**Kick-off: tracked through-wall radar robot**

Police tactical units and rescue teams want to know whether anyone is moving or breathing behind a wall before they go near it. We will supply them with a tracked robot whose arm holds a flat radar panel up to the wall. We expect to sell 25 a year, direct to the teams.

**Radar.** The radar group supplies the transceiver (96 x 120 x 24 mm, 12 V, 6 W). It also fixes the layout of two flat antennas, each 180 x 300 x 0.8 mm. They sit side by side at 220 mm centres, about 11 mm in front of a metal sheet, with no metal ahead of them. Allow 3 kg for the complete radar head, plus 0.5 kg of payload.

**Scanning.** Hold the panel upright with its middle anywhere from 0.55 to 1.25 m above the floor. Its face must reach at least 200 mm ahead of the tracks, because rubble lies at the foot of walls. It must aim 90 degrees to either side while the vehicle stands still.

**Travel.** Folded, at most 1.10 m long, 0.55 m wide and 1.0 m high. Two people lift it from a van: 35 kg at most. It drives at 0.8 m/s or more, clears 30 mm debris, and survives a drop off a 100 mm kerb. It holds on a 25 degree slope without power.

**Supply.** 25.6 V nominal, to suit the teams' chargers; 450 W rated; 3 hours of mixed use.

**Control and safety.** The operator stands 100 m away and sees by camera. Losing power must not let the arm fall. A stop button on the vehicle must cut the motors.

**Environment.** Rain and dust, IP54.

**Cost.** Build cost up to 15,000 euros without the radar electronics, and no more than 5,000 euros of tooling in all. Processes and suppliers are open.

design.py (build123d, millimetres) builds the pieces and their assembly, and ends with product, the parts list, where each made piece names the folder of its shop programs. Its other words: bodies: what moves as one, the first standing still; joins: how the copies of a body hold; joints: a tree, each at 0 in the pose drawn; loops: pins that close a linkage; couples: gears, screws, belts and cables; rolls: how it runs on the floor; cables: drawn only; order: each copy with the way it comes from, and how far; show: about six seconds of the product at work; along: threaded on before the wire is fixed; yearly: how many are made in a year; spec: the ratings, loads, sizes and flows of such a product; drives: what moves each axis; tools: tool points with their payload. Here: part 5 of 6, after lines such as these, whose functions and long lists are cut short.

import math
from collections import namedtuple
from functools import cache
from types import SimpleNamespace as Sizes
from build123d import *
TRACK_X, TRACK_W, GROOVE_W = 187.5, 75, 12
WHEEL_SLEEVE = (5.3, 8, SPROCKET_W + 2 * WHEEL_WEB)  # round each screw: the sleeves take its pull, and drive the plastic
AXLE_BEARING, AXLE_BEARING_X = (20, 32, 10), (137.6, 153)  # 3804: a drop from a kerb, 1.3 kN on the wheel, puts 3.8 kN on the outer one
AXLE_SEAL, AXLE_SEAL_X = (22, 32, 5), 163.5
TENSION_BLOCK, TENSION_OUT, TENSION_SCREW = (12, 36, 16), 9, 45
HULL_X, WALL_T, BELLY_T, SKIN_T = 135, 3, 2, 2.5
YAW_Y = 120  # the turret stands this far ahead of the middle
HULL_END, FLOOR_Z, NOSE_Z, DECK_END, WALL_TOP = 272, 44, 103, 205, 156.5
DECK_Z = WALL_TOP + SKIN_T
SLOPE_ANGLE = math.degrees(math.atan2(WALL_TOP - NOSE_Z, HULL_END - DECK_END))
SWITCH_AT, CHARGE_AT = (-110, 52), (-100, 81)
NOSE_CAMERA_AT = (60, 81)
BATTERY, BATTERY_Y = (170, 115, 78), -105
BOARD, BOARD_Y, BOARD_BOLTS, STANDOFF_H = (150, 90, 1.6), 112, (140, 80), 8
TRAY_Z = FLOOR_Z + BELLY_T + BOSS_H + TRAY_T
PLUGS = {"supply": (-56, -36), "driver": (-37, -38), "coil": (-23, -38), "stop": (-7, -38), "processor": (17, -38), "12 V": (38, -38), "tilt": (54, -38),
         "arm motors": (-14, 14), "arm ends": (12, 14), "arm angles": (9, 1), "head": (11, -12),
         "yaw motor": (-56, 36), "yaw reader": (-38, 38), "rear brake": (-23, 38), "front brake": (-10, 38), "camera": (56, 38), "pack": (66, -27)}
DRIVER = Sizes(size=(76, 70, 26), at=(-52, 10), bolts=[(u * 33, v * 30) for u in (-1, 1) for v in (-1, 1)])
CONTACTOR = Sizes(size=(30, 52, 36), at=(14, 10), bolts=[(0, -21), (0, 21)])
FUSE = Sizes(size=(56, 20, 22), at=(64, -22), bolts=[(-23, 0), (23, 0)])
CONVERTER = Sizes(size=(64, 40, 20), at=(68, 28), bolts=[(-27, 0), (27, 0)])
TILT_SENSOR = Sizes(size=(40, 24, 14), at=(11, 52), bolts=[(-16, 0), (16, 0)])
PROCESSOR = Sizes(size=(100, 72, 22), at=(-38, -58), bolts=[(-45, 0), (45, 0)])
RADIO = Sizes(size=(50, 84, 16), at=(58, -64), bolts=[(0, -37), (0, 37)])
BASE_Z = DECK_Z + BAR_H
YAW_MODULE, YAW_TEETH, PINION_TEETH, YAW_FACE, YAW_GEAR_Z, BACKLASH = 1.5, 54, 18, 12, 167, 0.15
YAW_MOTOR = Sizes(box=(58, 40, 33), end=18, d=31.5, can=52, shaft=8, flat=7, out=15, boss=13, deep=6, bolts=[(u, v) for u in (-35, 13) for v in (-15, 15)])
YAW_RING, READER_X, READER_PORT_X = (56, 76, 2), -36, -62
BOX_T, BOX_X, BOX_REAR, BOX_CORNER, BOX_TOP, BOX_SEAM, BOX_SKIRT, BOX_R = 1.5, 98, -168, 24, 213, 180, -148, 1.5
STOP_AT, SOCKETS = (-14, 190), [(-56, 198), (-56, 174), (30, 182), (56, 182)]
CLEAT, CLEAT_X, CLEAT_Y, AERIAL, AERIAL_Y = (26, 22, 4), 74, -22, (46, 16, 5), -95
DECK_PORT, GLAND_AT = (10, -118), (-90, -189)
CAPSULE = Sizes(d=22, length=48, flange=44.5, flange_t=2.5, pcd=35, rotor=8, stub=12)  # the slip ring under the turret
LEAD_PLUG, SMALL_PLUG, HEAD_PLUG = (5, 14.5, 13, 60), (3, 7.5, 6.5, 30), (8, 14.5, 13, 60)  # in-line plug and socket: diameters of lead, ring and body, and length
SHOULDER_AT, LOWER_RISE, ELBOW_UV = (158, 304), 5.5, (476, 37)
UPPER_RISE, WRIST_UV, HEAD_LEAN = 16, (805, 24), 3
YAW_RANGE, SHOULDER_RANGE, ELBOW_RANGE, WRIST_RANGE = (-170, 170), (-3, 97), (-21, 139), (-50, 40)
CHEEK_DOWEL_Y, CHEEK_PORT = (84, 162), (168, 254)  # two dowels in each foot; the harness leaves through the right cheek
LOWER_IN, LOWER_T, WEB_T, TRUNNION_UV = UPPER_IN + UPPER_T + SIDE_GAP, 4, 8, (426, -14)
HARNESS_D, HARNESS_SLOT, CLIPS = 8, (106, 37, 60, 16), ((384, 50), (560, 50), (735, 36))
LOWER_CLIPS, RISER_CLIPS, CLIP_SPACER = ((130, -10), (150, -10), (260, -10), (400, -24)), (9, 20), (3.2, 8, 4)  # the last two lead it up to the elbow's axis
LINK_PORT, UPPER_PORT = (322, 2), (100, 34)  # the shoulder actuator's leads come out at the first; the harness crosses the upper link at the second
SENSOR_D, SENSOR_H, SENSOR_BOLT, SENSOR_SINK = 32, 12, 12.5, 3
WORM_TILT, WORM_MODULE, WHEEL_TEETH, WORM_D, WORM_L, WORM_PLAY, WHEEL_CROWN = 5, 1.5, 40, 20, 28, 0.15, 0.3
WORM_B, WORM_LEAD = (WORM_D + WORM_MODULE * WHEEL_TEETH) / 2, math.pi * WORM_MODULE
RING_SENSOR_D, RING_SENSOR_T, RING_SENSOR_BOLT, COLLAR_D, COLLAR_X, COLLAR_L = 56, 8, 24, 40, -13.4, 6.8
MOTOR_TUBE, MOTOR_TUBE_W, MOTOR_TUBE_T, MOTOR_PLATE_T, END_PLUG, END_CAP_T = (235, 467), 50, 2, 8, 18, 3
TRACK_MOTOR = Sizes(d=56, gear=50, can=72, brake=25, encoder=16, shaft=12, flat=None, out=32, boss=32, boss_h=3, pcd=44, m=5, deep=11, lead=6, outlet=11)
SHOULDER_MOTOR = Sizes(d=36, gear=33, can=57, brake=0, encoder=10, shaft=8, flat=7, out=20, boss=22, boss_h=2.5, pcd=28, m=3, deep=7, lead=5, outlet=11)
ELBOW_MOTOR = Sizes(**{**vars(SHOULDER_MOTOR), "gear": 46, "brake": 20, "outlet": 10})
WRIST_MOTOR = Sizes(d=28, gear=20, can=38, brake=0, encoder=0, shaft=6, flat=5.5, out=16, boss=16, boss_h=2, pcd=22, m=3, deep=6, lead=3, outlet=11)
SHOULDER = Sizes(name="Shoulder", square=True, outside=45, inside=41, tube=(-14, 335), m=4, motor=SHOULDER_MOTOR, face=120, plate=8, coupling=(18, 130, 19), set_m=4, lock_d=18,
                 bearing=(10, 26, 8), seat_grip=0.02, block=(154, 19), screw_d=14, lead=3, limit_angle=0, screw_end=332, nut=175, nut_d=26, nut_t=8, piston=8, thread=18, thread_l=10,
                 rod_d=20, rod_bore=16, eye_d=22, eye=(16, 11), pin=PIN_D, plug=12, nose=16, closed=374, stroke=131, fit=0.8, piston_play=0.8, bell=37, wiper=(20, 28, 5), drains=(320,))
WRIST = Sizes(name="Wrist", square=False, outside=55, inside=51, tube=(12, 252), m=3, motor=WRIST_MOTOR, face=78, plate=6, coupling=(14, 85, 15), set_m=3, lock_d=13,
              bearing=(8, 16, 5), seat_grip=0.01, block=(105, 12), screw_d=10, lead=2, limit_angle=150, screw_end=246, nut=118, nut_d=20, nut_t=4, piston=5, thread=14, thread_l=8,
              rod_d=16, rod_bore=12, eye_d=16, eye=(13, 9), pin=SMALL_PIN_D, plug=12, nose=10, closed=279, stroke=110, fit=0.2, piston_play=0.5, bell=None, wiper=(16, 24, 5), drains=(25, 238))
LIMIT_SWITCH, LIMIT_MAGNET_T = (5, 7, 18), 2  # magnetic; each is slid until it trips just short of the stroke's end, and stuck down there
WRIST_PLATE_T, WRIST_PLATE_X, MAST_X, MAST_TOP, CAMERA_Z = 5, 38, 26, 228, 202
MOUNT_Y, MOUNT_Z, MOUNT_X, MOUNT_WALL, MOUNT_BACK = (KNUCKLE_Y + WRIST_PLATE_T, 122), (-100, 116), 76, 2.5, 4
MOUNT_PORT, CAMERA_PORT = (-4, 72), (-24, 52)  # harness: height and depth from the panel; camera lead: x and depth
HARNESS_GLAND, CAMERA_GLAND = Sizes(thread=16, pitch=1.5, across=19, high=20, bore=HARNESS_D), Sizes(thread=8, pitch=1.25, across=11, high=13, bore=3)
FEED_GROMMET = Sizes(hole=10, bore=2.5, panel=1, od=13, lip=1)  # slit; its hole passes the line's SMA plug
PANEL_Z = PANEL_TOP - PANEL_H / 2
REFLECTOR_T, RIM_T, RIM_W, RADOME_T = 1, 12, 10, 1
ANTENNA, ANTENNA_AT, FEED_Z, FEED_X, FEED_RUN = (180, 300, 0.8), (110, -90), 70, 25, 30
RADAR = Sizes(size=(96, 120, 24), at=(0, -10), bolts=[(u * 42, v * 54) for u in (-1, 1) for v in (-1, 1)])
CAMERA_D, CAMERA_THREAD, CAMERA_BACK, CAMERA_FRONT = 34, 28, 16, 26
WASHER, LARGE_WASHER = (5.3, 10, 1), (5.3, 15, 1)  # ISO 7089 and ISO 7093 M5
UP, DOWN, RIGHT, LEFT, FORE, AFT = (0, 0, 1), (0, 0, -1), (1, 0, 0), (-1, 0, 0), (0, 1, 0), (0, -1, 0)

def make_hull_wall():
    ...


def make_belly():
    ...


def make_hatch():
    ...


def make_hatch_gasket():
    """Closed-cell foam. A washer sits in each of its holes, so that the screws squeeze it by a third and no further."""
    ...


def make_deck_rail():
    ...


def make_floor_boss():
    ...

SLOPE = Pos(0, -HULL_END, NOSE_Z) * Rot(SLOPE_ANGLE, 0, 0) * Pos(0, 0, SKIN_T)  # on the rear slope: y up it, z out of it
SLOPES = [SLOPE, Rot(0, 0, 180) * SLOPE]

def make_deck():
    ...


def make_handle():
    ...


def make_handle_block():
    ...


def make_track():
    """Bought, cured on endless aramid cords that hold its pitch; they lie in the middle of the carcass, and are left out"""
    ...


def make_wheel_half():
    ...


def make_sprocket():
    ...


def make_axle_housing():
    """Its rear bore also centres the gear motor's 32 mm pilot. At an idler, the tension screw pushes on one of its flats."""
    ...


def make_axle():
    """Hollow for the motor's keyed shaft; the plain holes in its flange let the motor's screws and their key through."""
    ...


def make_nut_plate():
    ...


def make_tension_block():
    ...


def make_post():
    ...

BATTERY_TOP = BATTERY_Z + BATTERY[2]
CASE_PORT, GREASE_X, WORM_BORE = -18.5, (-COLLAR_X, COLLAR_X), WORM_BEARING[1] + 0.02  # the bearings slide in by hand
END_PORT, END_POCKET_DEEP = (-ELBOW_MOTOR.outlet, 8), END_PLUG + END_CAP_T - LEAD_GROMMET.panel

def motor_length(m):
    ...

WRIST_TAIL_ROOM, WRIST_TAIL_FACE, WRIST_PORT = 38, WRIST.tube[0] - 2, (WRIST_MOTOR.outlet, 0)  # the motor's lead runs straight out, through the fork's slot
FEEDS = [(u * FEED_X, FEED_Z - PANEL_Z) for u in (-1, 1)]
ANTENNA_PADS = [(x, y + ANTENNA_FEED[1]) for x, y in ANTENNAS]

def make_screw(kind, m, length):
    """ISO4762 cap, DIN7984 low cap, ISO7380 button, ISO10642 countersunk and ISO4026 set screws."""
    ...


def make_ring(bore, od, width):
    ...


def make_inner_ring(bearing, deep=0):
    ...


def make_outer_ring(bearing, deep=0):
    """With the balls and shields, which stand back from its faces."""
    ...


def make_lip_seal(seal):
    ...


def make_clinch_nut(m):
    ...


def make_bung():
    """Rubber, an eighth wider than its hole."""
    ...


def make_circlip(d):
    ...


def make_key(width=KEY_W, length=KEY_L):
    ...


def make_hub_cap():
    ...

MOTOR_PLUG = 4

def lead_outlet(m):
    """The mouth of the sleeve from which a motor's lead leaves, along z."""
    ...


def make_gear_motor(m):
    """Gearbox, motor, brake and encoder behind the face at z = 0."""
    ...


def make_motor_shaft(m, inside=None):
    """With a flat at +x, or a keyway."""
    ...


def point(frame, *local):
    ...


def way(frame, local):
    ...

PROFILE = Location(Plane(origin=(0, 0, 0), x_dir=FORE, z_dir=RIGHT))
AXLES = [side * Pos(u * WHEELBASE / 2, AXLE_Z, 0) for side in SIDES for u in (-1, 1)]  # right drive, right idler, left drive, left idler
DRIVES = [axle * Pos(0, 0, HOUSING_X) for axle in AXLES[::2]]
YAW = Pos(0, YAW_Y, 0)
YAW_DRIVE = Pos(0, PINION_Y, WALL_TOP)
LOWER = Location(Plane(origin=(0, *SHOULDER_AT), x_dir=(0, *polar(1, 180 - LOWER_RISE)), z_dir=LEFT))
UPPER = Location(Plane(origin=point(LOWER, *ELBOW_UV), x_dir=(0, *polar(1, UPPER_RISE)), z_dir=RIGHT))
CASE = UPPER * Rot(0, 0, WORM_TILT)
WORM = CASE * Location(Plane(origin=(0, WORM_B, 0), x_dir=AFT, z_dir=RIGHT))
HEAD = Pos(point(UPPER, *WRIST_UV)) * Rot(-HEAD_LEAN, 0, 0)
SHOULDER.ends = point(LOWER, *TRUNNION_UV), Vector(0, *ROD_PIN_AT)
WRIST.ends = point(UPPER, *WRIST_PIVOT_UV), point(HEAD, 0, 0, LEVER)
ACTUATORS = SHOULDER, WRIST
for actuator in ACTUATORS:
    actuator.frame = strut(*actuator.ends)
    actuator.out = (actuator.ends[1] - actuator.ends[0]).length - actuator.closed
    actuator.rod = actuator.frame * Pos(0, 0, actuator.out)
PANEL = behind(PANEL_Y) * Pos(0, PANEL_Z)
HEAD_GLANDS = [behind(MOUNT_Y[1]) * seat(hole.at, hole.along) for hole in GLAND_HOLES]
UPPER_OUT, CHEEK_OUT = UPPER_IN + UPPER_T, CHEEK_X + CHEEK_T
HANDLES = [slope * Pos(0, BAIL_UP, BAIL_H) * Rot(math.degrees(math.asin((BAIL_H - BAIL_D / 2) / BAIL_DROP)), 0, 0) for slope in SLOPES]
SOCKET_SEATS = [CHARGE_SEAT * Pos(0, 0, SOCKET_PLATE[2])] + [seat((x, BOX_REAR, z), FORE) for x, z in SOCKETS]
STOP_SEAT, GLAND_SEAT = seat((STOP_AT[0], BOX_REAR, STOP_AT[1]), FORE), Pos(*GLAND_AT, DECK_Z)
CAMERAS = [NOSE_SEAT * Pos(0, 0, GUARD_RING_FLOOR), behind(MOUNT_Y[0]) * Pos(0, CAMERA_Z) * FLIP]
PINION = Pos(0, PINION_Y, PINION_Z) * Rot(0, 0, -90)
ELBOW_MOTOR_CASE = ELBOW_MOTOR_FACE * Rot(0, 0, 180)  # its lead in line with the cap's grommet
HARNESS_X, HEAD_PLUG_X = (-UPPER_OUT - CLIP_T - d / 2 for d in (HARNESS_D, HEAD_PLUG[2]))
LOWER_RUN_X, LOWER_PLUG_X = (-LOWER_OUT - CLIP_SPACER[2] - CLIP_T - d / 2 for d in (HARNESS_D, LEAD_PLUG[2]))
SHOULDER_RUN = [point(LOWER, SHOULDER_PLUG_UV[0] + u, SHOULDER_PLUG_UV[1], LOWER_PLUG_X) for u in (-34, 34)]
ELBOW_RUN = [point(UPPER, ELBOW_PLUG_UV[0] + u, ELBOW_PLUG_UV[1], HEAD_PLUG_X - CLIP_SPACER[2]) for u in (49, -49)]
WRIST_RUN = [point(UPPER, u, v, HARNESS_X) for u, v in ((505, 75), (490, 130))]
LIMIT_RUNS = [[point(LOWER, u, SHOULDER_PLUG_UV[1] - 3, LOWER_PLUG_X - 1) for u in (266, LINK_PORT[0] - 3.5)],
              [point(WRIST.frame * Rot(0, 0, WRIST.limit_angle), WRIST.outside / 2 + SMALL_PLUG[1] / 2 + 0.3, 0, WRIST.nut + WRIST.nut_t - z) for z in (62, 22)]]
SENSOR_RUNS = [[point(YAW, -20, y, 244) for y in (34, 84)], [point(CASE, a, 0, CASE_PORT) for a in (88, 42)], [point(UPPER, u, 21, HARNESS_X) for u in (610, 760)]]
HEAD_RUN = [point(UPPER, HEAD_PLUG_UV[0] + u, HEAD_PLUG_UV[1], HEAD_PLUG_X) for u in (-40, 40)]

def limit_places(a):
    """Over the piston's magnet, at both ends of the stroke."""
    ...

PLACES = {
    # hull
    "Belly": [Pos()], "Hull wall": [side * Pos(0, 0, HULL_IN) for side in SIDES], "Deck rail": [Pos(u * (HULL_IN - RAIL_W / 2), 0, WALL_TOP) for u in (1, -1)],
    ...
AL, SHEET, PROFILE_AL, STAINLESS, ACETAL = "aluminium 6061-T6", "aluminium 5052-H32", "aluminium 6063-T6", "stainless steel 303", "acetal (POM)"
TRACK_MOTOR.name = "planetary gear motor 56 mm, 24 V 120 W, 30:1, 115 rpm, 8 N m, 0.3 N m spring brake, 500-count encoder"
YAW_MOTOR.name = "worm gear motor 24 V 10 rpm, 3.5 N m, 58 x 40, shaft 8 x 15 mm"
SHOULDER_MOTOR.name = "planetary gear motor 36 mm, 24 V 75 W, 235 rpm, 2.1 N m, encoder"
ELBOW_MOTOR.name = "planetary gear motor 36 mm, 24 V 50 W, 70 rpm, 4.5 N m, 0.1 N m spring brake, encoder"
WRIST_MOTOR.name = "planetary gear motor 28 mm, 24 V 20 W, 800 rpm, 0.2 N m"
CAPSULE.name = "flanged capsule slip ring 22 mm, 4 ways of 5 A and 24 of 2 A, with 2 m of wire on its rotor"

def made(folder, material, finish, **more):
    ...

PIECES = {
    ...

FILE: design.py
    "Radar screw": {"bought": "ISO4762 M3x6"},
    "Radar nut": {"bought": "CLINCH M3"},
    "Reflector": made("reflector", SHEET, "#a4a8ae paint"),
    "Panel screw": {"bought": "ISO4762 M5x16", "finish": "blackened steel"},
    "Reflector nut": {"bought": "CLINCH M5"},
    "Panel rim": made("panel_rim", "ABS", "#3a3c40 plastic"),
    "Rim screw": {"bought": "ISO7380 M3x10", "finish": "#a4a8ae paint"},
    "Panel foam": made("panel_foam", "foam", "white foam"),
    "Antenna board": made("antenna_board", "FR4", "green"),
    "Radome": made("radome", "ABS", "#a4a8ae plastic"),
}


def each(*names):
    """The copies of pieces; "Axle:1,3" takes only some."""
    out = []
    for name in names:
        name, _, some = name.partition(":")
        numbers = [n for run in some.split(",") for n in range(int(run.split("-")[0]), int(run.split("-")[-1]) + 1)] if some else range(1, len(PLACES[name]) + 1)
        out += [f"{name}-{n}" for n in numbers]
    return out


def of(a, *names):
    return [f"{a.name} {name}" for name in names]


def xyz(vector):
    return [round(v, 4) for v in vector]


# =============================================================== What moves as one
def wheel_body(n):
    driven = [f"Track motor shaft:{(n + 1) // 2}", f"Axle key:{(n + 1) // 2}"] if n % 2 else []
    return each(f"Axle:{n}", f"Axle clip:{n}", f"Axle bearing inner ring:{n},{n + 4}", f"Hub cap:{n}", f"Sprocket:{n}", f"Wheel half:{n},{n + 4}", *[f"Wheel {name}:{4 * n - 3}-{4 * n}" for name in ("sleeve", "washer", "screw")], *driven)


def actuator_bodies(a, *more):
    name = a.name.lower()
    return {f"{name} case": each(*of(a, "tube", "tail", "motor plate", "bearing block", "nose", "motor", "bearing outer ring", "motor screw", "tube screw", "nose screw", "limit switch", "gasket", "wiper"), *more),
            f"{name} screw": each(*of(a, "motor shaft", "coupling", "lead screw", "bearing inner ring", "lock nut", "coupling screw")),
            f"{name} rod": each(*of(a, "nut", "piston", "piston magnet", "push tube", "eye"))}


WHEELS = ["right drive", "right idler", "left drive", "left idler"]
BODIES = {
    "hull": ["Belly-1"],
    **{name: wheel_body(n + 1) for n, name in enumerate(WHEELS)},
    "handle": each("Handle:1"), "nose handle": each("Handle:2"),
    "yaw pinion": each("Yaw motor shaft", "Yaw pinion", "Pinion screw"),
    "turret": each("Turntable", "Turntable screw", "Yaw hub", "Harness seal", "Yaw bearing inner ring", "Yaw carrier", "Yaw carrier screw", "Yaw gear", "Tolerance ring", "Yaw gear clip",
                   "Yaw encoder ring", "Yaw stop:2", "Shoulder cheek", "Shoulder cheek right", "Cheek screw", "Cheek dowel", "Long bush:1,2", "Base pin:2", "Pin clip:2", "Eye sleeve",
                   "Angle sensor:1", "Sensor screw:1,2", "Slip ring rotor", "Rotor ring", "Small plug:4"),
    "lower link": each("Lower side left", "Lower side right", "Lower web", "Shoulder hub", "Lower link screw", "Base pin:1", "Pin clip:1,3", "Pin set screw:1", "Sensor magnet:1", "Trunnion pin", "Keeper screw", "Trunnion sleeve",
                       "Elbow shaft", "Elbow shaft screw", "Elbow clip", "Hub cap:5", "Worm wheel", "Elbow key", "Elbow dowel", "Elbow sensor rotor", "Collar screw", "Elbow stop", "Elbow stop screw",
                       "Wheel hub", "Elbow tolerance ring", "Wheel clip", "Cable clip:4-9", "Plug clip:3", "Clip spacer:2-8", "Spacer screw:2-8", "Link grommet", "Motor plug:1", "Small plug:1"),
    **actuator_bodies(SHOULDER, "Long bush:3,4", "Lead grommet:1"),
    "upper link": each("Upper side right", "Upper side left", "Upper web", "Elbow deck", "Wrist deck", "Upper link screw", "Motor tube screw", "Elbow case", "Grease plug", "Worm cap", "Worm cap screw",
                       "Worm bearing outer ring", "Motor tube", "Elbow motor plate", "Motor tube cap", "Elbow motor", "Elbow motor screw", "Elbow sensor", "Elbow sensor screw", "Elbow bush", "Wrist bush",
                       "Elbow lid", "Elbow lid screw", "Case dowel", "Case gasket", "Worm shim", "Worm seal", "Wrist post", "Wrist post screw", "Fork pin", "Fork pin screw", "Small pin clip:1",
                       "Cable clip:1-3", "Plug clip:1,2", "Cable clip screw", "Clip spacer:1", "Spacer screw:1", "Harness grommet", "Lead grommet:2", "Lead seal:2",
                       "Motor plug:2", "Small plug:3,5,6", "Head plug", "Angle sensor:2", "Sensor screw:3,4"),
    "worm": each("Worm", "Worm bearing inner ring", "Drive shaft", "Elbow coupling", "Elbow coupling screw", "Elbow motor shaft"),
    **actuator_bodies(WRIST, "Lead seal:1", "Small plug:2"),
    "head": each("Knuckle", "Wrist plate", "Knuckle screw", "Wrist pin", "Pin clip:4", "Pin set screw:2", "Sensor magnet:2", "Lever pin", "Small pin clip:2", "Radar mount", "Mount screw", "Mount insert",
                 "Radar transceiver", "Radar screw", "Radar nut", "Reflector", "Reflector nut", "Panel screw", "Panel rim", "Rim screw", "Panel foam", "Antenna board", "Radome", "Camera", "Camera window", "Camera nut:2",
                 "Mount gasket", "Harness gland", "Harness gland nut", "Camera gland", "Camera gland nut", "Feed grommet"),
}


def join(how, pieces, hosts):
    """Joins each of the pieces to its host, or all to one."""
    pieces, hosts = each(*pieces.split(";")), each(*hosts.split(";"))
    return [[piece, hosts[k % len(hosts)], how] for k, piece in enumerate(pieces)]


# Every screw, lock nut and push-tube thread also takes threadlocker, and the deck a bead of sealant; neither is listed
JOINS = [
    *join("weld", "Hull wall", "Belly"), *join("weld", "Floor boss", "Belly"), *join("weld", "Deck rail", "Hull wall"), *join("weld", "Box wall;Box front", "Deck"), *join("weld", "Box front", "Box wall"),  # TIG
    *join("press", "Axle bearing outer ring", "Axle housing"),
    *[j for a in ACTUATORS for j in join("press", f"{a.name} bearing outer ring", f"{a.name} bearing block")],
    *join("press", "Wrist bush;Elbow bush", "Upper side right;Upper side left"), *join("press", "Hub cap", "Axle;Elbow shaft"),
    *join("press", "Elbow dowel", "Elbow shaft"), *join("press", "Harness seal;Lead seal", "Yaw hub;Shoulder cheek right;Wrist tail;Elbow case"), *join("press", "Housing bung", "Axle housing:2,2,2,2,4,4,4,4"),
    # These are tight by their tolerance (k5 seats, m6 dowels, the waves of the tolerance ring, seals and bushes made oversize), and are drawn at the nominal size
    *join("press", "Axle bearing inner ring", "Axle"), *join("press", "Worm bearing inner ring:2", "Worm"),
    *join("press", "Base dowel", "End bar"), *join("press", "Case dowel", "Elbow case"), *join("press", "Tolerance ring;Yaw gear", "Yaw carrier;Tolerance ring"),
    *join("press", "Axle seal", "Axle housing"), *join("press", "Yaw seal", "Base plate"), *join("press", "Long bush:1,2", "Shoulder cheek right;Shoulder cheek"), *join("press", "Long bush:3,4", "Shoulder tail"),
    *join("press", "Cheek dowel", "Shoulder cheek:1,1;Shoulder cheek right:1,1"), *join("press", "Elbow tolerance ring;Worm wheel", "Wheel hub;Elbow tolerance ring"),
    *join("press", "Worm seal;Shoulder wiper;Wrist wiper", "Worm cap;Shoulder nose;Wrist nose"), *join("press", "Rotor ring;Slip ring rotor", "Yaw carrier;Rotor ring"),
    # The nuts are clinched into their sheet, and the knurled inserts melted in
    *join("press", "Hatch nut", "Belly"), *join("press", "Module nut", "Equipment plate"), *join("press", "Deck nut", "Deck"), *join("press", "Cover nut", "Box wall"),
    *join("press", "Radar nut;Reflector nut", "Reflector"), *join("press", "Mount insert", "Radar mount"),
    *join("snap", "Axle clip", "Axle"), *join("snap", "Skid clip", "Post:1,2,5,6"), *join("snap", "Pin clip", "Base pin;Trunnion pin;Wrist pin"), *join("snap", "Small pin clip", "Fork pin;Lever pin"),
    *join("snap", "Elbow clip;Wheel clip;Yaw gear clip", "Elbow shaft;Wheel hub;Yaw carrier"), *join("snap", "Deck grommet", "Deck"), *join("snap", "Lead grommet", "Shoulder tube;Motor tube cap"),
    *join("snap", "Harness grommet;Link grommet;Vent", "Upper side right;Lower side right;Base plate"), *join("snap", "Feed grommet", "Reflector"),
    *join("clamp", "Head plug;Motor plug:2,1", "Plug clip"),
    *join("glue", "Sensor magnet", "Base pin:1;Wrist pin"), *join("glue", "Yaw encoder ring", "Yaw carrier"), *join("glue", "Cover pad;Box gasket", "Box cover"), *join("glue", "Battery pad", "Battery"),
    *[j for a in ACTUATORS for j in join("glue", f"{a.name} limit switch", f"{a.name} tube") + join("glue", f"{a.name} piston magnet", f"{a.name} piston")],
    *join("glue", "Hatch gasket;Battery cradle", "Hatch"), *join("glue", "Battery liner", "Battery cradle"), *join("glue", "Socket plate;Slope pad", "Belly;Deck"),
    *join("glue", "Mount gasket", "Radar mount"), *join("glue", "Reflector;Antenna board;Radome", "Panel foam"), *join("glue", "Radome", "Panel rim"),
]


# =============================================================== Joints and drives
def hinge(name, on, at, axis, span=None, moves=None, **more):
    return {"name": name, "type": "hinge", "on": on, "moves": moves or name, "at": xyz(at), "axis": xyz(axis), **({"range": span} if span else {}), **more}


def actuator_joints(a, on):
    name, axis = a.name.lower(), way(a.frame, UP)
    return [hinge(f"{name} case", on, a.ends[0], RIGHT), hinge(f"{name} screw", f"{name} case", a.ends[0], axis),
            {"name": f"{name} rod", "type": "slide", "on": f"{name} case", "moves": f"{name} rod", "at": xyz(a.ends[1]), "axis": xyz(axis), "range": [round(-a.out, 2), round(a.stroke - a.out, 2)]}]


# The ranges are each joint's own. From the joints' angles and the tilt sensor the controller works out the centre of mass, and keeps it
# 10 degrees inside the tracks' edges, which rules out the arm stretched level over the nose. The robot travels with the arm folded as drawn.
# With the arm raised the controller allows 0.2 m/s, 0.5 m/s2 and 15 degrees a second of turn, and caps the mean of the two tracks' torques at 3 N m.
# Their difference steers, and has the motors' whole 8 N m (16 to break away): skidding round on asphalt takes 6.2 N m a track, 7.4 with the tracks' own loss.
# Downhill the controller limits the speed, as the brakes' 9 N m a track could throw the robot over its nose.
# It keeps the panel off floor and hull, and stops it 50 short of a wall by the radar's own range
JOINTS = [
    *[hinge(name, "hull", point(axle, 0, 0, TRACK_X), LEFT) for name, axle in zip(WHEELS, AXLES)],
    *[hinge(name, "hull", at.position, way(at, LEFT), slack=True) for name, at in zip(("handle", "nose handle"), HANDLES)],
    hinge("yaw", "hull", (0, YAW_Y, BASE_Z), UP, YAW_RANGE, "turret"), hinge("yaw pinion", "hull", PINION.position, UP),
    hinge("shoulder", "turret", LOWER.position, LEFT, SHOULDER_RANGE, "lower link"), *actuator_joints(SHOULDER, "lower link"),
    hinge("elbow", "lower link", UPPER.position, RIGHT, ELBOW_RANGE, "upper link"), hinge("worm", "upper link", WORM.position, way(WORM, UP)),
    hinge("wrist", "upper link", HEAD.position, RIGHT, WRIST_RANGE, "head"), *actuator_joints(WRIST, "upper link"),
]
LOOPS = [{"between": ["shoulder rod", "turret"], "at": xyz(SHOULDER.ends[1]), "axis": RIGHT}, {"between": ["wrist rod", "head"], "at": xyz(WRIST.ends[1]), "axis": RIGHT}]
COUPLES = [
    {"follows": "right idler", "drive": "right drive", "between": ["Sprocket-2", "Sprocket-1"], "belt": "Track-1"},
    {"follows": "left idler", "drive": "left drive", "between": ["Sprocket-4", "Sprocket-3"], "belt": "Track-2"},
    {"follows": "yaw pinion", "drive": "yaw", "ratio": -YAW_TEETH / PINION_TEETH, "between": ["Yaw pinion-1", "Yaw gear-1"]},
    {"follows": "worm", "drive": "elbow", "ratio": -WHEEL_TEETH, "between": ["Worm-1", "Worm wheel-1"]},
    *[{"follows": f"{a.name.lower()} screw", "drive": f"{a.name.lower()} rod", "ratio": -360 / a.lead, "between": each(*of(a, "lead screw", "nut")), "unit": True} for a in ACTUATORS],
]
# The lead screws and the yaw motor's worm lock themselves. The motors of tracks and elbow have spring brakes, which shut without power.
DRIVE_LIST = [
    *[{"joint": name, "by": each(f"Track motor:{n}", f"Track motor shaft:{n}"), "rated": 8, "peak": 16, "speed": 690, "brake": True} for n, name in ((1, "right drive"), (2, "left drive"))],
    # 3.5 N m x 54/18 x 0.95; past 20 N m the gear slips on its carrier
    {"joint": "yaw", "by": each("Yaw motor", "Yaw motor shaft"), "rated": 10, "peak": 18, "speed": 20},
    # 2.1 N m on Tr14 x 3 at 38% is 1660 N, and 2020 N at the driver's limit; 12.7 mm/s at light load. The figures hold for the folded link,
    # whose lever is 76 and whose load 87 N m at most; at the far end the lever is 38, which gives 63 N m against a load of 57
    {"joint": "shoulder", "by": each("Shoulder motor", "Shoulder motor shaft"), "rated": 126, "peak": 153, "speed": 10},
    # 4.5 N m x 40 x 0.31, which is the worm's efficiency as it starts (friction 0.15); 5.7 N m at the driver's limit; past 80 N m the wheel's rim slips on its hub
    {"joint": "elbow", "by": each("Elbow motor", "Elbow motor shaft"), "rated": 55, "peak": 70, "speed": 10, "brake": True},
    # 0.2 N m on Tr10 x 2 at 36% is 226 N; 27 mm/s. The lever is 76 as drawn, and 44 at full tilt, which gives 10 N m against a load of 5
    {"joint": "wrist", "by": each("Wrist motor", "Wrist motor shaft"), "rated": 17, "peak": 26, "speed": 20},
]


# =============================================================== Order of assembly
def put(names, source=UP, travel=60, **more):
    """One step: these copies come from one side."""
    return [{"put": [name for part in names.split(";") for name in ([part] if part[0] == "@" else each(part))], "from": xyz(Vector(source)), "travel": travel, **more}]


def fit(names, travel=30, source=UP, then=None):
    """Each copy comes along an axis of its own, as a screw does; those that come the same way share a step."""
    ways = {}
    for copy in each(*names.split(";")):
        name, _, number = copy.rpartition("-")
        ways.setdefault(tuple(xyz(way(PLACES[name][int(number) - 1], source))), []).append(copy)
    return [{"put": copies, **({"path": [xyz(Vector(out) * travel), then]} if then else {"from": list(out), "travel": travel})} for out, copies in ways.items()]


def group(name, first, *steps):
    return [{"group": name, "steps": [{"put": each(*first.split(";"))}] + [step for some in steps for step in some]}]


def bearing(name, n):
    return f"{name} outer ring:{n};{name} inner ring:{n}"

def cartridge_steps(n):
    """The axle is pressed into its outer bearing while a tube, through the empty rear seat, backs the inner ring. A sleeve that bears on both rings
    then presses the rear bearing home, with the axle's hub on the anvil. The cap goes in while the axle's inner end is still free."""
    out, inward, k = way(AXLES[n - 1], UP), way(AXLES[n - 1], DOWN), (n + 1) // 2
    four = f"{4 * n - 3}-{4 * n}"
    motor = group(f"track motor {k}", f"Track motor:{k};Track motor shaft:{k}", fit(f"Axle key:{k}", 10, RIGHT))
    drive = motor + put(f"@track motor {k}", inward, 40) + fit(f"Track motor screw:{4 * k - 3}-{4 * k}", 60)
    return (group(f"cartridge {n}", f"Axle housing:{n}", put(bearing("Axle bearing", n + 4), out, 20), fit(f"Axle seal:{n}", 10), fit(f"Axle:{n}", 40), put(bearing("Axle bearing", n), inward, 20),
                  fit(f"Axle clip:{n}", 10, DOWN), fit(f"Hub cap:{n}", 10), drive if n % 2 else fit(f"Housing bung:{2 * n - 3}-{2 * n}", 30))
            + put(f"@cartridge {n}", out, 260) + fit(f"Nut plate:{n}", 190 if n % 2 else 20, DOWN) + fit(f"Housing screw:{four}", 40))


def actuator_steps(a):
    name, front, back = a.name, way(a.frame, UP), way(a.frame, DOWN)
    motor = group(f"{name} drive", f"{name} motor;{name} motor shaft", fit(f"{name} motor plate"), fit(f"{name} motor screw", 20))
    return group(f"{name} actuator", f"{name} bearing block", put(bearing(f"{name} bearing", 1), back, 15), put(bearing(f"{name} bearing", 2), front, 15), put(f"{name} lead screw;{name} nut", front, 45),
                 fit(f"{name} lock nut", 20, DOWN), fit(f"{name} coupling", 20, DOWN), motor, put(f"@{name} drive", back, 45), fit(f"{name} coupling screw", 16),
                 fit(f"{name} piston magnet", 170), fit(f"{name} piston", 170), fit(f"{name} push tube", 170), fit(f"{name} tube", 400),
                 group(f"{name} front", f"{name} nose", fit(f"{name} gasket:2", 15), put(f"{name} wiper", front, 10)), put(f"@{name} front", front, 70),
                 group(f"{name} back", f"{name} tail", fit(f"{name} gasket:1")), put(f"@{name} back", back, 35), fit(f"{name} tube screw;{name} nose screw", 12), fit(f"{name} eye", 15),
                 fit(f"{name} limit switch", 10, RIGHT), fit("Long bush:3,4;Lead grommet:1", 12) if a.square else fit("Lead seal:1", 25, DOWN))


ALONG_WORM, LOWER_UP, UPPER_UP, AHEAD = way(WORM, UP), way(LOWER, FORE), way(UPPER, FORE), way(HEAD, FORE)
HULL_STEPS = [
    {"put": ["Belly-1"]}, *fit("Hatch nut", 80), *fit("Floor boss", 80), *fit("Hull wall"), *fit("Deck rail"),
    *[step for n in (1, 2, 3, 4) for step in cartridge_steps(n)], *fit("Tension block", 20), *fit("Tension block screw", 30, then=(0, 0, 120)), *fit("Tension screw", 50),
    *fit("Post"), *fit("Post screw", 30, then=(0, 0, 120)), *fit("Skid", 50), *fit("Skid clip"), *fit("Wheel half:1-4", 60, DOWN), *fit("Sprocket", 40), *fit("Track", 90), *fit("Wheel half:5-8"), *fit("Wheel sleeve", 60), *fit("Wheel washer"), *fit("Wheel screw", 60),
    *fit("Side plate"), *fit("Side plate screw"),
    *fit("Socket plate"), *fit("Socket:1"), *fit("Panel nut:1", 15), *fit("Camera guard"), *put("Nose camera;Nose camera window", FORE, 40), *fit("Camera nut:1", 15),
    *group("electrics", "Equipment plate", fit("Module nut", 10), fit("Track driver;Contactor;Fuse holder;Converter;Tilt sensor"), fit("Module screw", 45), fit("Board standoff"), fit("Controller board"), fit("Board screw")),
    *put("@electrics", UP, 120), *fit("Equipment screw", 120), *fit("Battery strap", 120), *fit("Strap screw", 120),
]
DECK_STEPS = [
    *group("yaw gear", "Yaw carrier", fit("Tolerance ring", 25), fit("Yaw gear", 25), fit("Yaw gear clip", 15), fit("Yaw encoder ring", 10, DOWN)),
    *group("turret", "Base plate", fit("Yaw seal;Vent", 15), put(bearing("Yaw bearing", 1), DOWN, 20), fit("Yaw bearing screw"), fit("Yaw hub"), fit("Yaw stop:1", 10),
           put("@yaw gear", DOWN, 20), fit("Yaw carrier screw"), fit("Side bar", 45, DOWN),
           *[group(f"end bar {n}", f"End bar:{n}", fit(f"Base dowel:{n}", 15), fit(f"Base dowel:{n + 2}", 15, DOWN)) + put(f"@end bar {n}", DOWN, 50) for n in (1, 2)], fit("Base plate screw"),
           group("fork", "Turntable", group("left cheek", "Shoulder cheek", fit("Cheek dowel:1,2", 15, DOWN), fit("Long bush:2", 12)), put("@left cheek"),
                 group("right cheek", "Shoulder cheek right", fit("Cheek dowel:3,4", 15, DOWN), fit("Long bush:1", 12)), put("@right cheek"),
                 fit("Cheek screw"), fit("Yaw stop:2", 10)), put("@fork", UP, 20), fit("Turntable screw", 150)),
    *group("deck", "Deck", fit("Box wall"), put("Box front"), fit("Deck nut;Cover nut;Slip ring nut", 10), fit("Deck grommet;Slope pad", 10), put("Yaw motor;Yaw motor shaft", DOWN, 30), fit("Yaw motor screw"),
           fit("Yaw pinion"), fit("Pinion screw", 15), fit("Yaw encoder reader"), fit("Reader screw"),
           put("Slip ring;Slip ring rotor", DOWN, 30), fit("Slip ring screw", 60), fit("Rotor ring", 15),
           put("@turret", UP, 60), fit("Base screw", 50), fit("Harness seal", 15),  # the harness goes first, plug by plug, up the yaw bore and out through the cheek
           fit("Socket:2-5"), put("Stop button;Stop button head", AFT, 40), fit("Panel nut:2-6", 35), fit("Processor;Radio", 60), fit("Box module screw", 60),
           fit("Gland"), fit("Gland nut", 15), fit("Main switch", 20, DOWN), fit("Switch nut", 35),
           *[group(f"bail {n}", f"Handle:{n}", fit(f"Handle block:{2 * n - 1}", 40, RIGHT), fit(f"Handle block:{2 * n}", 40, LEFT)) + put(f"@bail {n}", way(slope, UP), 30) for n, slope in enumerate(SLOPES, 1)],
           fit("Handle screw", 15),
           group("cover", "Box cover", fit("Aerial;Cover pad", 15), fit("Aerial nut", 15), fit("Box gasket", 40, DOWN)), put("@cover", UP, 50), fit("Cover screw", 15)),
    *put("@deck", UP, 120), *fit("Deck screw"),  # its leads are plugged in while it is held at this height
]
HATCH_STEPS = [
    *group("hatch", "Hatch", fit("Hatch gasket"), fit("Hatch washer"), fit("Battery cradle"), fit("Battery liner", 10), fit("Battery", 20), fit("Battery pad")),
    *put("@hatch", DOWN, 110), *fit("Hatch screw"),  # the battery's plug is in reach under the belly
]
ARM_STEPS = [
    *actuator_steps(SHOULDER), *actuator_steps(WRIST),
    *group("lower link", "Lower side right", put("Shoulder hub;Lower web", LEFT, 20), put("@Shoulder actuator", LEFT, 40), fit("Link grommet", 10), put("Lower side left", LEFT, 20), fit("Lower link screw", 15),
           put("Elbow stop:1,3", LOWER_UP, 90), put("Elbow stop:2,4", -LOWER_UP, 50), fit("Elbow stop screw", 15), put("Trunnion sleeve", -LOWER_UP, 40), fit("Trunnion pin", 80, DOWN), fit("Pin clip:3;Keeper screw", 10)),
    *put("@lower link", UP, 150), *put("Eye sleeve", FORE, 110), *fit("Base pin", 100, DOWN), *fit("Pin clip:1,2", 10), *fit("Pin set screw:1"),
    *fit("Sensor magnet:1", 10), *fit("Angle sensor:1", 15), *fit("Sensor screw:1,2", 15),
    *group("elbow gear", "Elbow case", fit("Case dowel", 15), put(bearing("Worm bearing", 1), ALONG_WORM, 80),
           group("wheel", "Wheel hub", fit("Elbow tolerance ring", 40), fit("Worm wheel", 40), fit("Wheel clip", 25)), put("@wheel", RIGHT, 60),
           group("worm", "Worm", put(bearing("Worm bearing", 2), ALONG_WORM, 30)), put("@worm", ALONG_WORM, 80, lead=WORM_LEAD, at=xyz(WORM.position)),
           fit("Worm shim", 35), fit("Worm cap"), fit("Worm cap screw", 20), fit("Worm seal", 25), fit("Elbow lid", 10), fit("Elbow lid screw", 10), put("Case gasket:1", RIGHT, 10), put("Case gasket:2", LEFT, 10)),
    *group("elbow drive", "Elbow motor;Elbow motor shaft", fit("Elbow motor plate", 30, DOWN), fit("Elbow motor screw", 20), fit("Elbow coupling:2", 25, DOWN), fit("Drive shaft", 25, DOWN),
           fit("Elbow coupling:1", 25, DOWN), fit("Elbow coupling screw:2-4", 10),
           fit("Motor tube", 240), fit("Motor tube cap"), fit("Lead grommet:2", 10)),
    *group("wrist post", "Wrist deck", put("Wrist post", UPPER_UP, 20), fit("Wrist post screw", 20)),
    *group("upper link", "Upper side left", fit("Elbow bush:2;Wrist bush:2", 10), put("Elbow sensor;Elbow sensor rotor", RIGHT, 15), fit("Elbow sensor screw", 15), put("@elbow gear", RIGHT, 30),
           put("@elbow drive", ALONG_WORM, 20), fit("Elbow coupling screw:1", 10), put("Upper web;Elbow deck", RIGHT, 60), put("@wrist post", RIGHT, 60),
           group("right side", "Upper side right", fit("Elbow bush:1;Wrist bush:1", 10)), put("@right side", RIGHT, 20), fit("Upper link screw;Motor tube screw", 15),
           fit("Collar screw", 40), fit("Grease plug", 15), fit("Lead seal:2", 15, DOWN)),
    *group("keyed shaft", "Elbow shaft", fit("Elbow key", 10, RIGHT)),
    *put("@upper link", UP, 120), *put("@keyed shaft", LEFT, 90), *fit("Elbow dowel", 15), *fit("Elbow shaft screw", 15), *fit("Elbow clip", 10), *fit("Hub cap:5", 10),
]
HEAD_STEPS = [
    *group("panel", "Reflector", fit("Radar nut;Reflector nut", 10), fit("Panel rim", 20, DOWN), fit("Rim screw", 15), put("Panel foam", AHEAD, 20), put("Antenna board", AHEAD, 10), put("Radome", AHEAD, 10),
           fit("Feed grommet", 10), fit("Radar transceiver"), fit("Radar screw", 30)),
    *group("mount", "Radar mount", fit("Mount insert", 15), fit("Harness gland;Camera gland", 15), fit("Harness gland nut;Camera gland nut", 12), put("Mount gasket", AHEAD, 10)),
    *group("head", "Knuckle", put("Wrist plate", AHEAD, 20), fit("Knuckle screw", 20), put("@mount", AHEAD, 20), fit("Mount screw", 15), put("@panel", AHEAD, 40), fit("Panel screw", 70),
           put("Camera;Camera window", AHEAD, 30), fit("Camera nut:2", 20)),
    *put("@Wrist actuator", way(WRIST.frame, UP), 30), *fit("Fork pin", 40, DOWN), *fit("Fork pin screw", 10),
    *put("@head", AHEAD, 60), *fit("Wrist pin", 70, DOWN), *fit("Pin clip:4", 10), *fit("Pin set screw:2"), *fit("Sensor magnet:2", 10), *fit("Angle sensor:2", 15), *fit("Sensor screw:3,4", 15),
    *fit("Lever pin", 60, DOWN), *fit("Small pin clip", 10),
    # the harness is laid along the finished arm, and its branches are plugged in
    *fit("Harness grommet", 10), *fit("Clip spacer", 10), *fit("Cable clip", 10),
    *group("head plug", "Head plug", fit("Plug clip:1", 30, RIGHT)), *put("@head plug", LEFT, 30),
    *group("elbow plug", "Motor plug:2", fit("Plug clip:2", 30, RIGHT)), *put("@elbow plug", LEFT, 30),
    *group("shoulder plug", "Motor plug:1", fit("Plug clip:3", 30, RIGHT)), *put("@shoulder plug", RIGHT, 30), *fit("Cable clip screw;Spacer screw", 15),
    *put("Small plug:3,6", LEFT, 30), *put("Small plug:1,2", RIGHT, 40), *put("Small plug:4", FORE, 50), *put("Small plug:5", ALONG_WORM, 110),
]
ORDER = HULL_STEPS + DECK_STEPS + HATCH_STEPS + ARM_STEPS + HEAD_STEPS


# =============================================================== Cables
def on(body, frame, *points):
    return [(body, point(frame, *p)) for p in points]


def hull(*points):
    return on("hull", Pos(), *points)


BEND = 3.5  # a cable's radius of bend, in diameters


def cable(d, route, finish="black rubber"):
    """A cable along the corners of a route, each of them rounded."""
    spots = [at for _, at in route]
    ways = [(b - a).normalized() for a, b in zip(spots, spots[1:])]
    through = [(route[0][0], spots[0], ways[0])]
    for (body, at), before, after in zip(route[1:-1], ways, ways[1:]):
        half = math.radians(before.get_angle(after)) / 2
        back, cut = BEND * d * math.tan(half), BEND * d * (1 / math.cos(half) - 1)
        crest = [(body, at + (after - before).normalized() * cut, (before + after).normalized())] if half > 1 else []
        through += [(body, at - before * back, before), *crest, (body, at + after * back, after)] if back > 0.5 else [(body, at, after)]
    through.append((route[-1][0], spots[-1], ways[-1]))
    return {"d": d, "finish": finish, "through": [[body, [round(v, 2) for v in at], xyz(heading)] for body, at, heading in through]}


def loom(d, *runs, finish="black rubber"):
    """A cable that is held along each of its runs, and hangs free from one to the next."""
    return {"d": d, "finish": finish, "through": [spot for run in runs for spot in cable(d, run)["through"]]}


def terminal(module, x, floor=TRAY_Z):
    return module.at[0] + x, module.at[1], floor + module.size[2]


def plug(name):
    return PLUGS[name][0], BOARD_Y + PLUGS[name][1], TRAY_Z + STANDOFF_H + BOARD[2]


def above(at, z):
    return *tuple(at)[:2], z


def bridge(start, end, z):
    """Up from one terminal, across at height z, and down to the other."""
    return hull(start, above(start, z), above(end, z), end)


def switch_lead(v, z):
    tip = point(SLOPE, SWITCH_AT[0], SWITCH_AT[1] + v, -SKIN_T - 29)
    return hull(tip, tip + way(SLOPE, DOWN) * (tip.Z - z) / math.cos(math.radians(SLOPE_ANGLE)))


def box_lead(module, x, side=-1):
    """Level, into the side of a terminal strip in the radio box."""
    at = Vector(terminal(module, x, DECK_Z)) + (0, 4.5 * side, -2.5)
    return hull(at + (0, 34 * side, 0), at)


def spare(at, u, v, low, high):
    """A loose level turn in a lead, from a point and back over it: slack for the deck to be lifted."""
    return [(at[0] + a * u, at[1] + b * v, low + k * (high - low) / 4) for k, (a, b) in enumerate(((0, 0), (1, 0), (1, 1), (0, 1), (0, 0)))]


def tail(name, d, u, v):
    """From the slip ring to a plug of the board, by a level loop in one quarter: slack for the deck to be lifted."""
    start, end = (4 * u, YAW_Y + 4 * v, WALL_TOP - CAPSULE.length), plug(name)
    return cable(d, hull(start, above(start, 91), (86 * u, start[1], 96), (86 * u, YAW_Y + 11 * d * v, 104), above(end, 88), end))


def limit_lead(a, n, *reach, lift=0):
    """Points along an actuator's tube, measured from the middle of one of its limit switches."""
    return on(f"{a.name.lower()} case", limit_places(a)[n], *[(a.outside / 2 + LIMIT_SWITCH[0] / 2 + lift, 0, z) for z in reach])


RED, GREY, LIMIT_END = "#c8283c rubber", "#c8ccc8 rubber", LIMIT_SWITCH[2] / 2
BATTERY_PLUG = Vector(50, BATTERY_Y + BATTERY[1] / 2 - 8, BATTERY_TOP + 4)
REAR_PLUG, FRONT_PLUG = ((at * lead_outlet(TRACK_MOTOR)).position for at in DRIVES)
REAR_BRAKE, FRONT_BRAKE = (point(at, TRACK_MOTOR.d / 2 - 3, 0, -TRACK_MOTOR.gear - TRACK_MOTOR.can - TRACK_MOTOR.brake / 2) for at in DRIVES)
YAW_PLUG = point(YAW_DRIVE, YAW_MOTOR.end - YAW_MOTOR.box[0] - YAW_MOTOR.can - MOTOR_PLUG, 0, -YAW_MOTOR.box[2] / 2)
SOCKET_BACKS = [point(at, 0, 0, -14) for at in SOCKET_SEATS]
STOP_PORT, DATA_PORT = ((DECK_PORT[0] + x, DECK_PORT[1]) for x in (-5, 4))
SHOULDER_OUTLET = SHOULDER_MOTOR.outlet, 0, SHOULDER.face - motor_length(SHOULDER_MOTOR) - MOTOR_PLUG
MOTOR_WAY, LIMIT_WAY = ((LINK_PORT[0] + u, LINK_PORT[1] + 3.7) for u in (2.5, -3.5))  # side by side in the link's grommet
HARNESS_KNEE, COAX_Z = (0, YAW_Y, 236), ANTENNA[2] - RIM_T + FEED_GROMMET.bore / 2
# Battery rail, 25.6 V: battery - 40 A fuse - main switch, which is the 30 A breaker - contactor, and through the 5 A breaker the converter.
# A lead drawn as one carries both poles, but for those of battery, fuses and main switch
# The charge socket goes to the pack's protection board.
# Motor rail, 25.6 V, behind the contactor; the controller holds the sum to 30 A, and the whole robot's lasting draw to 17.6 A, which is 450 W:
#     track driver - two track motors with their encoders, 12 A each at most;
#     controller board, 12 A - bridges for shoulder (3.8 A), elbow (3.2 A), yaw (2 A) and wrist (1.5 A).
#     The board's "pack" lead comes from the battery's side of the contactor. Through it a relay and 10 ohms charge the rail before the contactor closes,
#     and a diode returns the braking energy (14 J from full speed) when it opens. Two suppressors hold the rail under 40 V if the pack is cut off too.
#     The controller reads the rail: it closes the contactor only on a charged one, and finds a welded contact by a rail that doesn't fall.
# Brake rail, 25.6 V, 1.5 A fuse: from the motor rail through the stop button's second contact to the three brakes (0.25 A each) and their switches.
# Logic rail, 12 V, 5 A, from the converter: the red lead to processor and radio; through the controller board, the nose camera, radar and mast camera,
#     and the coils of contactor and charging relay, in series with the stop button's first contact and the controller's outputs. So the button takes
#     the motors' supply and shuts the brakes by wire, whatever the rail holds; the controller stays awake, and starts again only on the operator's reset.
# Sensor rail, 5 V, 0.5 A, from the controller board: tilt sensor, yaw reader, three angle sensors, four limit switches, the arm motors' encoders.
# Four tails lead from the board to the slip ring, so yaw twists no cable. The harness is the rotor's 28 ETFE wires in a sleeve: 4 of 0.5 mm2 for shoulder
# and elbow, 4 of 0.25 for wrist and head, 20 of 0.14; at the drivers' limits it loses 2.4 W a metre and warms by 8 K. Every branch ends in an in-line
# plug: three motors, three angle sensors, two pairs of limit switches and the head. Motor and brake have the 6 A poles of a motor plug, the encoder the rest.
# Its free loops are 210 long at the shoulder, 170 at the elbow and 150 at the wrist, and keep a radius of 24 over the joints' ranges. No fans.
CABLES = [
    cable(4.5, hull(BATTERY_PLUG + (6, 0, 0), (56, 16, BATTERY_PLUG.Z), (92, 16, 122), (92, FUSE.at[1], 112), above(terminal(FUSE, -12), 104), terminal(FUSE, -12)), RED),
    cable(4.5, hull(BATTERY_PLUG - (6, 0, 0), (44, DRIVER.at[1], BATTERY_PLUG.Z), above(terminal(DRIVER, 14), BATTERY_PLUG.Z), terminal(DRIVER, 14))),
    cable(4.5, switch_lead(-9.5, 92) + hull((SWITCH_AT[0], -38, 100), above(terminal(FUSE, -4), 104), terminal(FUSE, -4)), RED),
    cable(4.5, switch_lead(9.5, 106) + hull((SWITCH_AT[0], -20, 112), above(terminal(CONTACTOR, -9), 114), terminal(CONTACTOR, -9)), RED),
    cable(4.5, bridge(terminal(CONTACTOR, 9), terminal(DRIVER, 21), 122), RED),
    cable(3, bridge(terminal(CONTACTOR, -5), terminal(FUSE, 5), 110), RED),
    cable(3, bridge(terminal(FUSE, 12), terminal(CONVERTER, -15), 96), RED),
    cable(3, bridge(terminal(DRIVER, 9), terminal(CONVERTER, -9), 136)),
    cable(5, bridge(terminal(DRIVER, 2), plug("supply"), 106)),
    cable(3, bridge(terminal(DRIVER, -5), plug("driver"), 98)),
    cable(3, bridge(terminal(CONVERTER, 4), plug("12 V"), 98)),
    cable(3, bridge(terminal(CONTACTOR, 2), plug("coil"), 110)),
    cable(3, bridge(terminal(TILT_SENSOR, 0), plug("tilt"), 88)),
    cable(4, bridge(terminal(CONTACTOR, -7), plug("pack"), 121), RED),
    cable(6, hull(terminal(DRIVER, -21), above(terminal(DRIVER, -21), 122), (-99, -40, 122), (-99, -150, 122), (-85, REAR_PLUG.Y, REAR_PLUG.Z), REAR_PLUG)),
    cable(6, hull(terminal(DRIVER, -13), above(terminal(DRIVER, -13), 112), (92, 60, 112), (92, FRONT_PLUG.Y, FRONT_PLUG.Z), FRONT_PLUG)),
    cable(3, hull(plug("rear brake"), above(plug("rear brake"), 88), (-99, 110, 88), REAR_BRAKE + (-96, 14, 0), REAR_BRAKE + (0, 14, 0), REAR_BRAKE)),
    cable(3, hull(plug("front brake"), above(plug("front brake"), FRONT_BRAKE.Z), FRONT_BRAKE)),
    cable(4, hull(SOCKET_BACKS[0], SOCKET_BACKS[0] + (0, 22, 0), (-62, -180, 138), (-62, -20, 146), (BATTERY_PLUG.X, -20, 130), BATTERY_PLUG)),
    cable(4, hull(plug("yaw motor"), *spare(plug("yaw motor"), -56, 32, 92, 104), above(YAW_PLUG - (18, 0, 0), 108), YAW_PLUG - (18, 0, 0), YAW_PLUG)),
    cable(2.5, hull(plug("yaw reader"), *spare(plug("yaw reader"), -50, 30, 112, 122), (READER_PORT_X, YAW_Y, 126), (READER_PORT_X, YAW_Y, DECK_Z + 14), (READER_X - 7, YAW_Y, DECK_Z + 2))),
    cable(3, hull(point(CAMERAS[0], 0, 0, -CAMERA_BACK), (NOSE_CAMERA_AT[0], 235, NOSE_CAMERA_AT[1]), above(plug("camera"), 90), plug("camera"))),
    # up into the radio box
    cable(3, hull(plug("stop"), above(plug("stop"), 112), (-7, 0, 132), *spare(STOP_PORT, -45, 45, 134, 143), (*STOP_PORT, STOP_AT[1]), (STOP_AT[0], -120, STOP_AT[1]), point(STOP_SEAT, 0, 0, -30))),
    cable(4, hull(plug("processor"), above(plug("processor"), 108), (30, 20, 138), *spare(DATA_PORT, 45, 45, 133, 141), (*DATA_PORT, 178.5)) + box_lead(PROCESSOR, 16)),
    cable(4, hull(terminal(CONVERTER, 14), above(terminal(CONVERTER, 14), 110), (100, -40, 138), (100, GLAND_AT[1] + 14, 136), (*GLAND_AT, 130), (*GLAND_AT, SOCKETS[0][1]),
                  (SOCKETS[0][0], GLAND_AT[1] - 9, SOCKETS[0][1]), point(SOCKET_SEATS[1], 0, 0, 9)), RED),
    cable(3, hull(SOCKET_BACKS[1], SOCKET_BACKS[1] + (0, 20, 0)) + box_lead(PROCESSOR, -16)),
    cable(3, hull(SOCKET_BACKS[2], SOCKET_BACKS[2] + (0, 20, 0)) + box_lead(PROCESSOR, -8)),
    cable(3, hull(SOCKET_BACKS[3], SOCKET_BACKS[3] + (0, 20, 0)) + box_lead(RADIO, -14)),
    cable(3, hull(SOCKET_BACKS[4], SOCKET_BACKS[4] + (0, 20, 0)) + box_lead(RADIO, 0)),
    cable(3, box_lead(PROCESSOR, 16, 1)[::-1] + box_lead(RADIO, -14, 1)),
    cable(2, hull((0, AERIAL_Y, BOX_TOP - 8), (0, AERIAL_Y, 190)) + box_lead(RADIO, -7)),
    # the arm's harness and its branches
    tail("arm motors", 5, -1, 1), tail("arm ends", 4, 1, 1), tail("arm angles", 3, -1, -1), tail("head", 4, 1, -1),
    loom(HARNESS_D, on("turret", Pos(), (0, YAW_Y, WALL_TOP + CAPSULE.stub), HARNESS_KNEE) + on("turret", Pos(0, *CHEEK_PORT), (4, 0, 0), (84, 0, 0), (88, -6, 26)),
         on("lower link", LOWER, *[(LOWER_CLIPS[n][0] + past, LOWER_CLIPS[n][1], LOWER_RUN_X) for n, past in ((0, -6), (2, 10), (3, -10))],
            (ELBOW_UV[0], LOWER_CLIPS[3][1], LOWER_RUN_X), (ELBOW_UV[0], RISER_CLIPS[1] + 5, LOWER_RUN_X)),
         on("upper link", UPPER * Pos(*UPPER_PORT), (-14, -7, 80), (0, 0, 70), (0, 0, HARNESS_X))
         + on("upper link", UPPER, (260, 24, HARNESS_X), (CLIPS[0][0] - 25, CLIPS[0][1], HARNESS_X), (CLIPS[1][0] + 25, CLIPS[1][1], HARNESS_X))
         + on("upper link", Pos(), *HEAD_RUN) + on("upper link", UPPER, (CLIPS[2][0] - 20, CLIPS[2][1], HARNESS_X), (CLIPS[2][0] + 6, CLIPS[2][1], HARNESS_X)),
         on("head", HEAD, (-82, 0, MOUNT_PORT[0])) + on("head", HEAD_GLANDS[0], (0, 0, HARNESS_GLAND.high + 26), (0, 0, -50)) + on("head", HEAD, (0, MOUNT_Y[1] - RADAR.size[2], RADAR.at[1]))),
    cable(3, on("turret", YAW, (0, 10, 238)) + on("turret", Pos(), *SENSOR_RUNS[0]) + on("turret", YAW, (-CHEEK_OUT - 6, 84, 252))
          + on("turret", PROFILE * Pos(*SHOULDER_AT, -CHEEK_OUT - 6), (0, -36, 0), (0, -SENSOR_D / 2, 0)), GREY),
    *[cable(2, limit_lead(a, 1, -LIMIT_END) + limit_lead(a, 0, LIMIT_END), GREY) for a in ACTUATORS],
    loom(3, on("lower link", LOWER, (236, LOWER_CLIPS[2][1], LOWER_RUN_X)) + on("lower link", Pos(), *LIMIT_RUNS[0]) + on("lower link", LOWER, (*LIMIT_WAY, -LOWER_IN)),
         limit_lead(SHOULDER, 0, -26, -16, lift=1.5) + limit_lead(SHOULDER, 0, -LIMIT_END), finish=GREY),
    cable(3, on("upper link", UPPER, (520, CLIPS[0][1], HARNESS_X), (520, 84, HARNESS_X)) + on("wrist case", Pos(), *LIMIT_RUNS[1]) + limit_lead(WRIST, 0, -LIMIT_END), GREY),
    loom(LEAD_PLUG[0], on("shoulder case", SHOULDER.frame * Pos(*SHOULDER_OUTLET), (0, 0, 0), (0, 0, -17.6), (35.2, 0, -17.6), (35.2, 0, 0.5)),
         on("lower link", LOWER, (MOTOR_WAY[0] + 20, MOTOR_WAY[1] + 4, -10), (MOTOR_WAY[0], MOTOR_WAY[1] + 1, -10), (*MOTOR_WAY, -58))
         + on("lower link", Pos(), *SHOULDER_RUN) + on("lower link", LOWER, (ELBOW_UV[0] - 8, LOWER_CLIPS[3][1] + 8, LOWER_RUN_X))),
    cable(3, on("upper link", UPPER, (UPPER_PORT[0] + 3, UPPER_PORT[1], CASE_PORT)) + on("upper link", Pos(), *SENSOR_RUNS[1]) + on("upper link", CASE, (RING_SENSOR_D / 2, 0, CASE_PORT))),
    cable(LEAD_PLUG[0], on("upper link", ELBOW_MOTOR_CASE * lead_outlet(ELBOW_MOTOR), (0, 0, 0), (0, 0, 20))
          + on("upper link", WORM, (*END_PORT, MOTOR_TUBE[1] - 30), (*END_PORT, MOTOR_TUBE[1] + 21), (END_PORT[0], END_PORT[1] + 37, MOTOR_TUBE[1] + 21))
          + on("upper link", Pos(), *ELBOW_RUN) + on("upper link", UPPER, (320, CLIPS[0][1] - 10, HARNESS_X))),
    loom(3, on("upper link", UPPER, (530, CLIPS[0][1], HARNESS_X)) + on("upper link", Pos(), *WRIST_RUN),
         on("wrist case", WRIST.frame, (WRIST_PORT[0], -11, -24), (*WRIST_PORT, -24), (*WRIST_PORT, WRIST.face - motor_length(WRIST_MOTOR) - MOTOR_PLUG))),
    cable(3, on("upper link", UPPER, (CLIPS[1][0] + 20, CLIPS[1][1], HARNESS_X)) + on("upper link", Pos(), *SENSOR_RUNS[2]) + on("upper link", UPPER, (WRIST_UV[0] - 15, WRIST_UV[1] - 6, HARNESS_X))),
    cable(3, on("head", HEAD, (-16, MOUNT_Y[1] - RADAR.size[2], RADAR.at[1]), (-16, MOUNT_Y[1] - 40, RADAR.at[1])) + on("head", HEAD_GLANDS[1], (0, 0, -30), (0, 0, CAMERA_GLAND.high + 8))
          + on("head", HEAD, (0, MOUNT_Y[0] + 6, 165), (0, MOUNT_Y[0] + 6, CAMERA_Z - CAMERA_D / 2))),
    # RG316: an SMA plug at the transceiver; at the antenna, braid and core are soldered flat to the board
    *[cable(FEED_GROMMET.bore, on("head", PANEL, (feed[0], RADAR.at[1] + RADAR.size[1] / 2 - 10 - PANEL_Z, 12), (*feed, 12), (*feed, COAX_Z), (end[0], end[1] + FEED_RUN, COAX_Z), (*end, COAX_Z)))
      for feed, end in zip(FEEDS, ANTENNA_PADS)],
]

if __name__ == "__main__":
    def copies(name, piece):
        return [place * piece for place in PLACES[name]]

    assembly = Compound(children=[
        # hull
        *copies("Belly", make_belly()),  # Belly
        *copies("Hull wall", make_hull_wall()),  # Hull wall
        *copies("Deck rail", make_deck_rail()),  # Deck rail
        *copies("Hatch", make_hatch()),  # Hatch
        *copies("Hatch gasket", make_hatch_gasket()),  # Hatch gasket
        *copies("Hatch washer", make_ring(*WASHER)),  # Hatch washer
        *copies("Hatch screw", make_screw("ISO7380", 4, 8)),  # Hatch screw
        *copies("Hatch nut", make_clinch_nut(4)),  # Hatch nut
        *copies("Floor boss", make_floor_boss()),  # Floor boss
        *copies("Deck", make_deck()),  # Deck
        *copies("Deck screw", make_screw("ISO7380", 4, 10)),  # Deck screw
        *copies("Handle", make_handle()),  # Handle
        *copies("Handle block", make_handle_block()),  # Handle block
        *copies("Handle screw", make_screw("ISO7380", 4, 10)),  # Handle screw
        # running gear
        *copies("Track", make_track()),  # Track
        *copies("Sprocket", make_sprocket()),  # Sprocket
        *copies("Wheel half", make_wheel_half()),  # Wheel half
        *copies("Wheel sleeve", make_ring(*WHEEL_SLEEVE)),  # Wheel sleeve
        *copies("Wheel washer", make_ring(*LARGE_WASHER)),  # Wheel washer
        *copies("Wheel screw", make_screw("ISO4762", 5, 30)),  # Wheel screw
        *copies("Axle", make_axle()),  # Axle
        *copies("Axle housing", make_axle_housing()),  # Axle housing
        *copies("Axle seal", make_lip_seal(AXLE_SEAL)),  # Axle seal
        *copies("Axle clip", make_circlip(20)),  # Axle clip
        *copies("Axle bearing inner ring", make_inner_ring(AXLE_BEARING)),  # Axle bearing inner ring
        *copies("Axle bearing outer ring", make_outer_ring(AXLE_BEARING)),  # Axle bearing outer ring
        *copies("Hub cap", make_hub_cap()),  # Hub cap
        *copies("Housing bung", make_bung()),  # Housing bung
        *copies("Nut plate", make_nut_plate()),  # Nut plate
        *copies("Housing screw", make_screw("ISO4762", 5, 16)),  # Housing screw
        *copies("Track motor", make_gear_motor(TRACK_MOTOR)),  # Track motor
        *copies("Track motor shaft", make_motor_shaft(TRACK_MOTOR)),  # Track motor shaft
        *copies("Axle key", make_key()),  # Axle key
        *copies("Track motor screw", make_screw("ISO4762", 5, 40)),  # Track motor screw
        *copies("Tension block", make_tension_block()),  # Tension block

        *copies("Tension block screw", make_screw("ISO7380", 4, 12)),  # Tension block screw
        *copies("Tension screw", make_screw("ISO4762", 5, TENSION_SCREW)),  # Tension screw
        *copies("Post", make_post()),  # Post
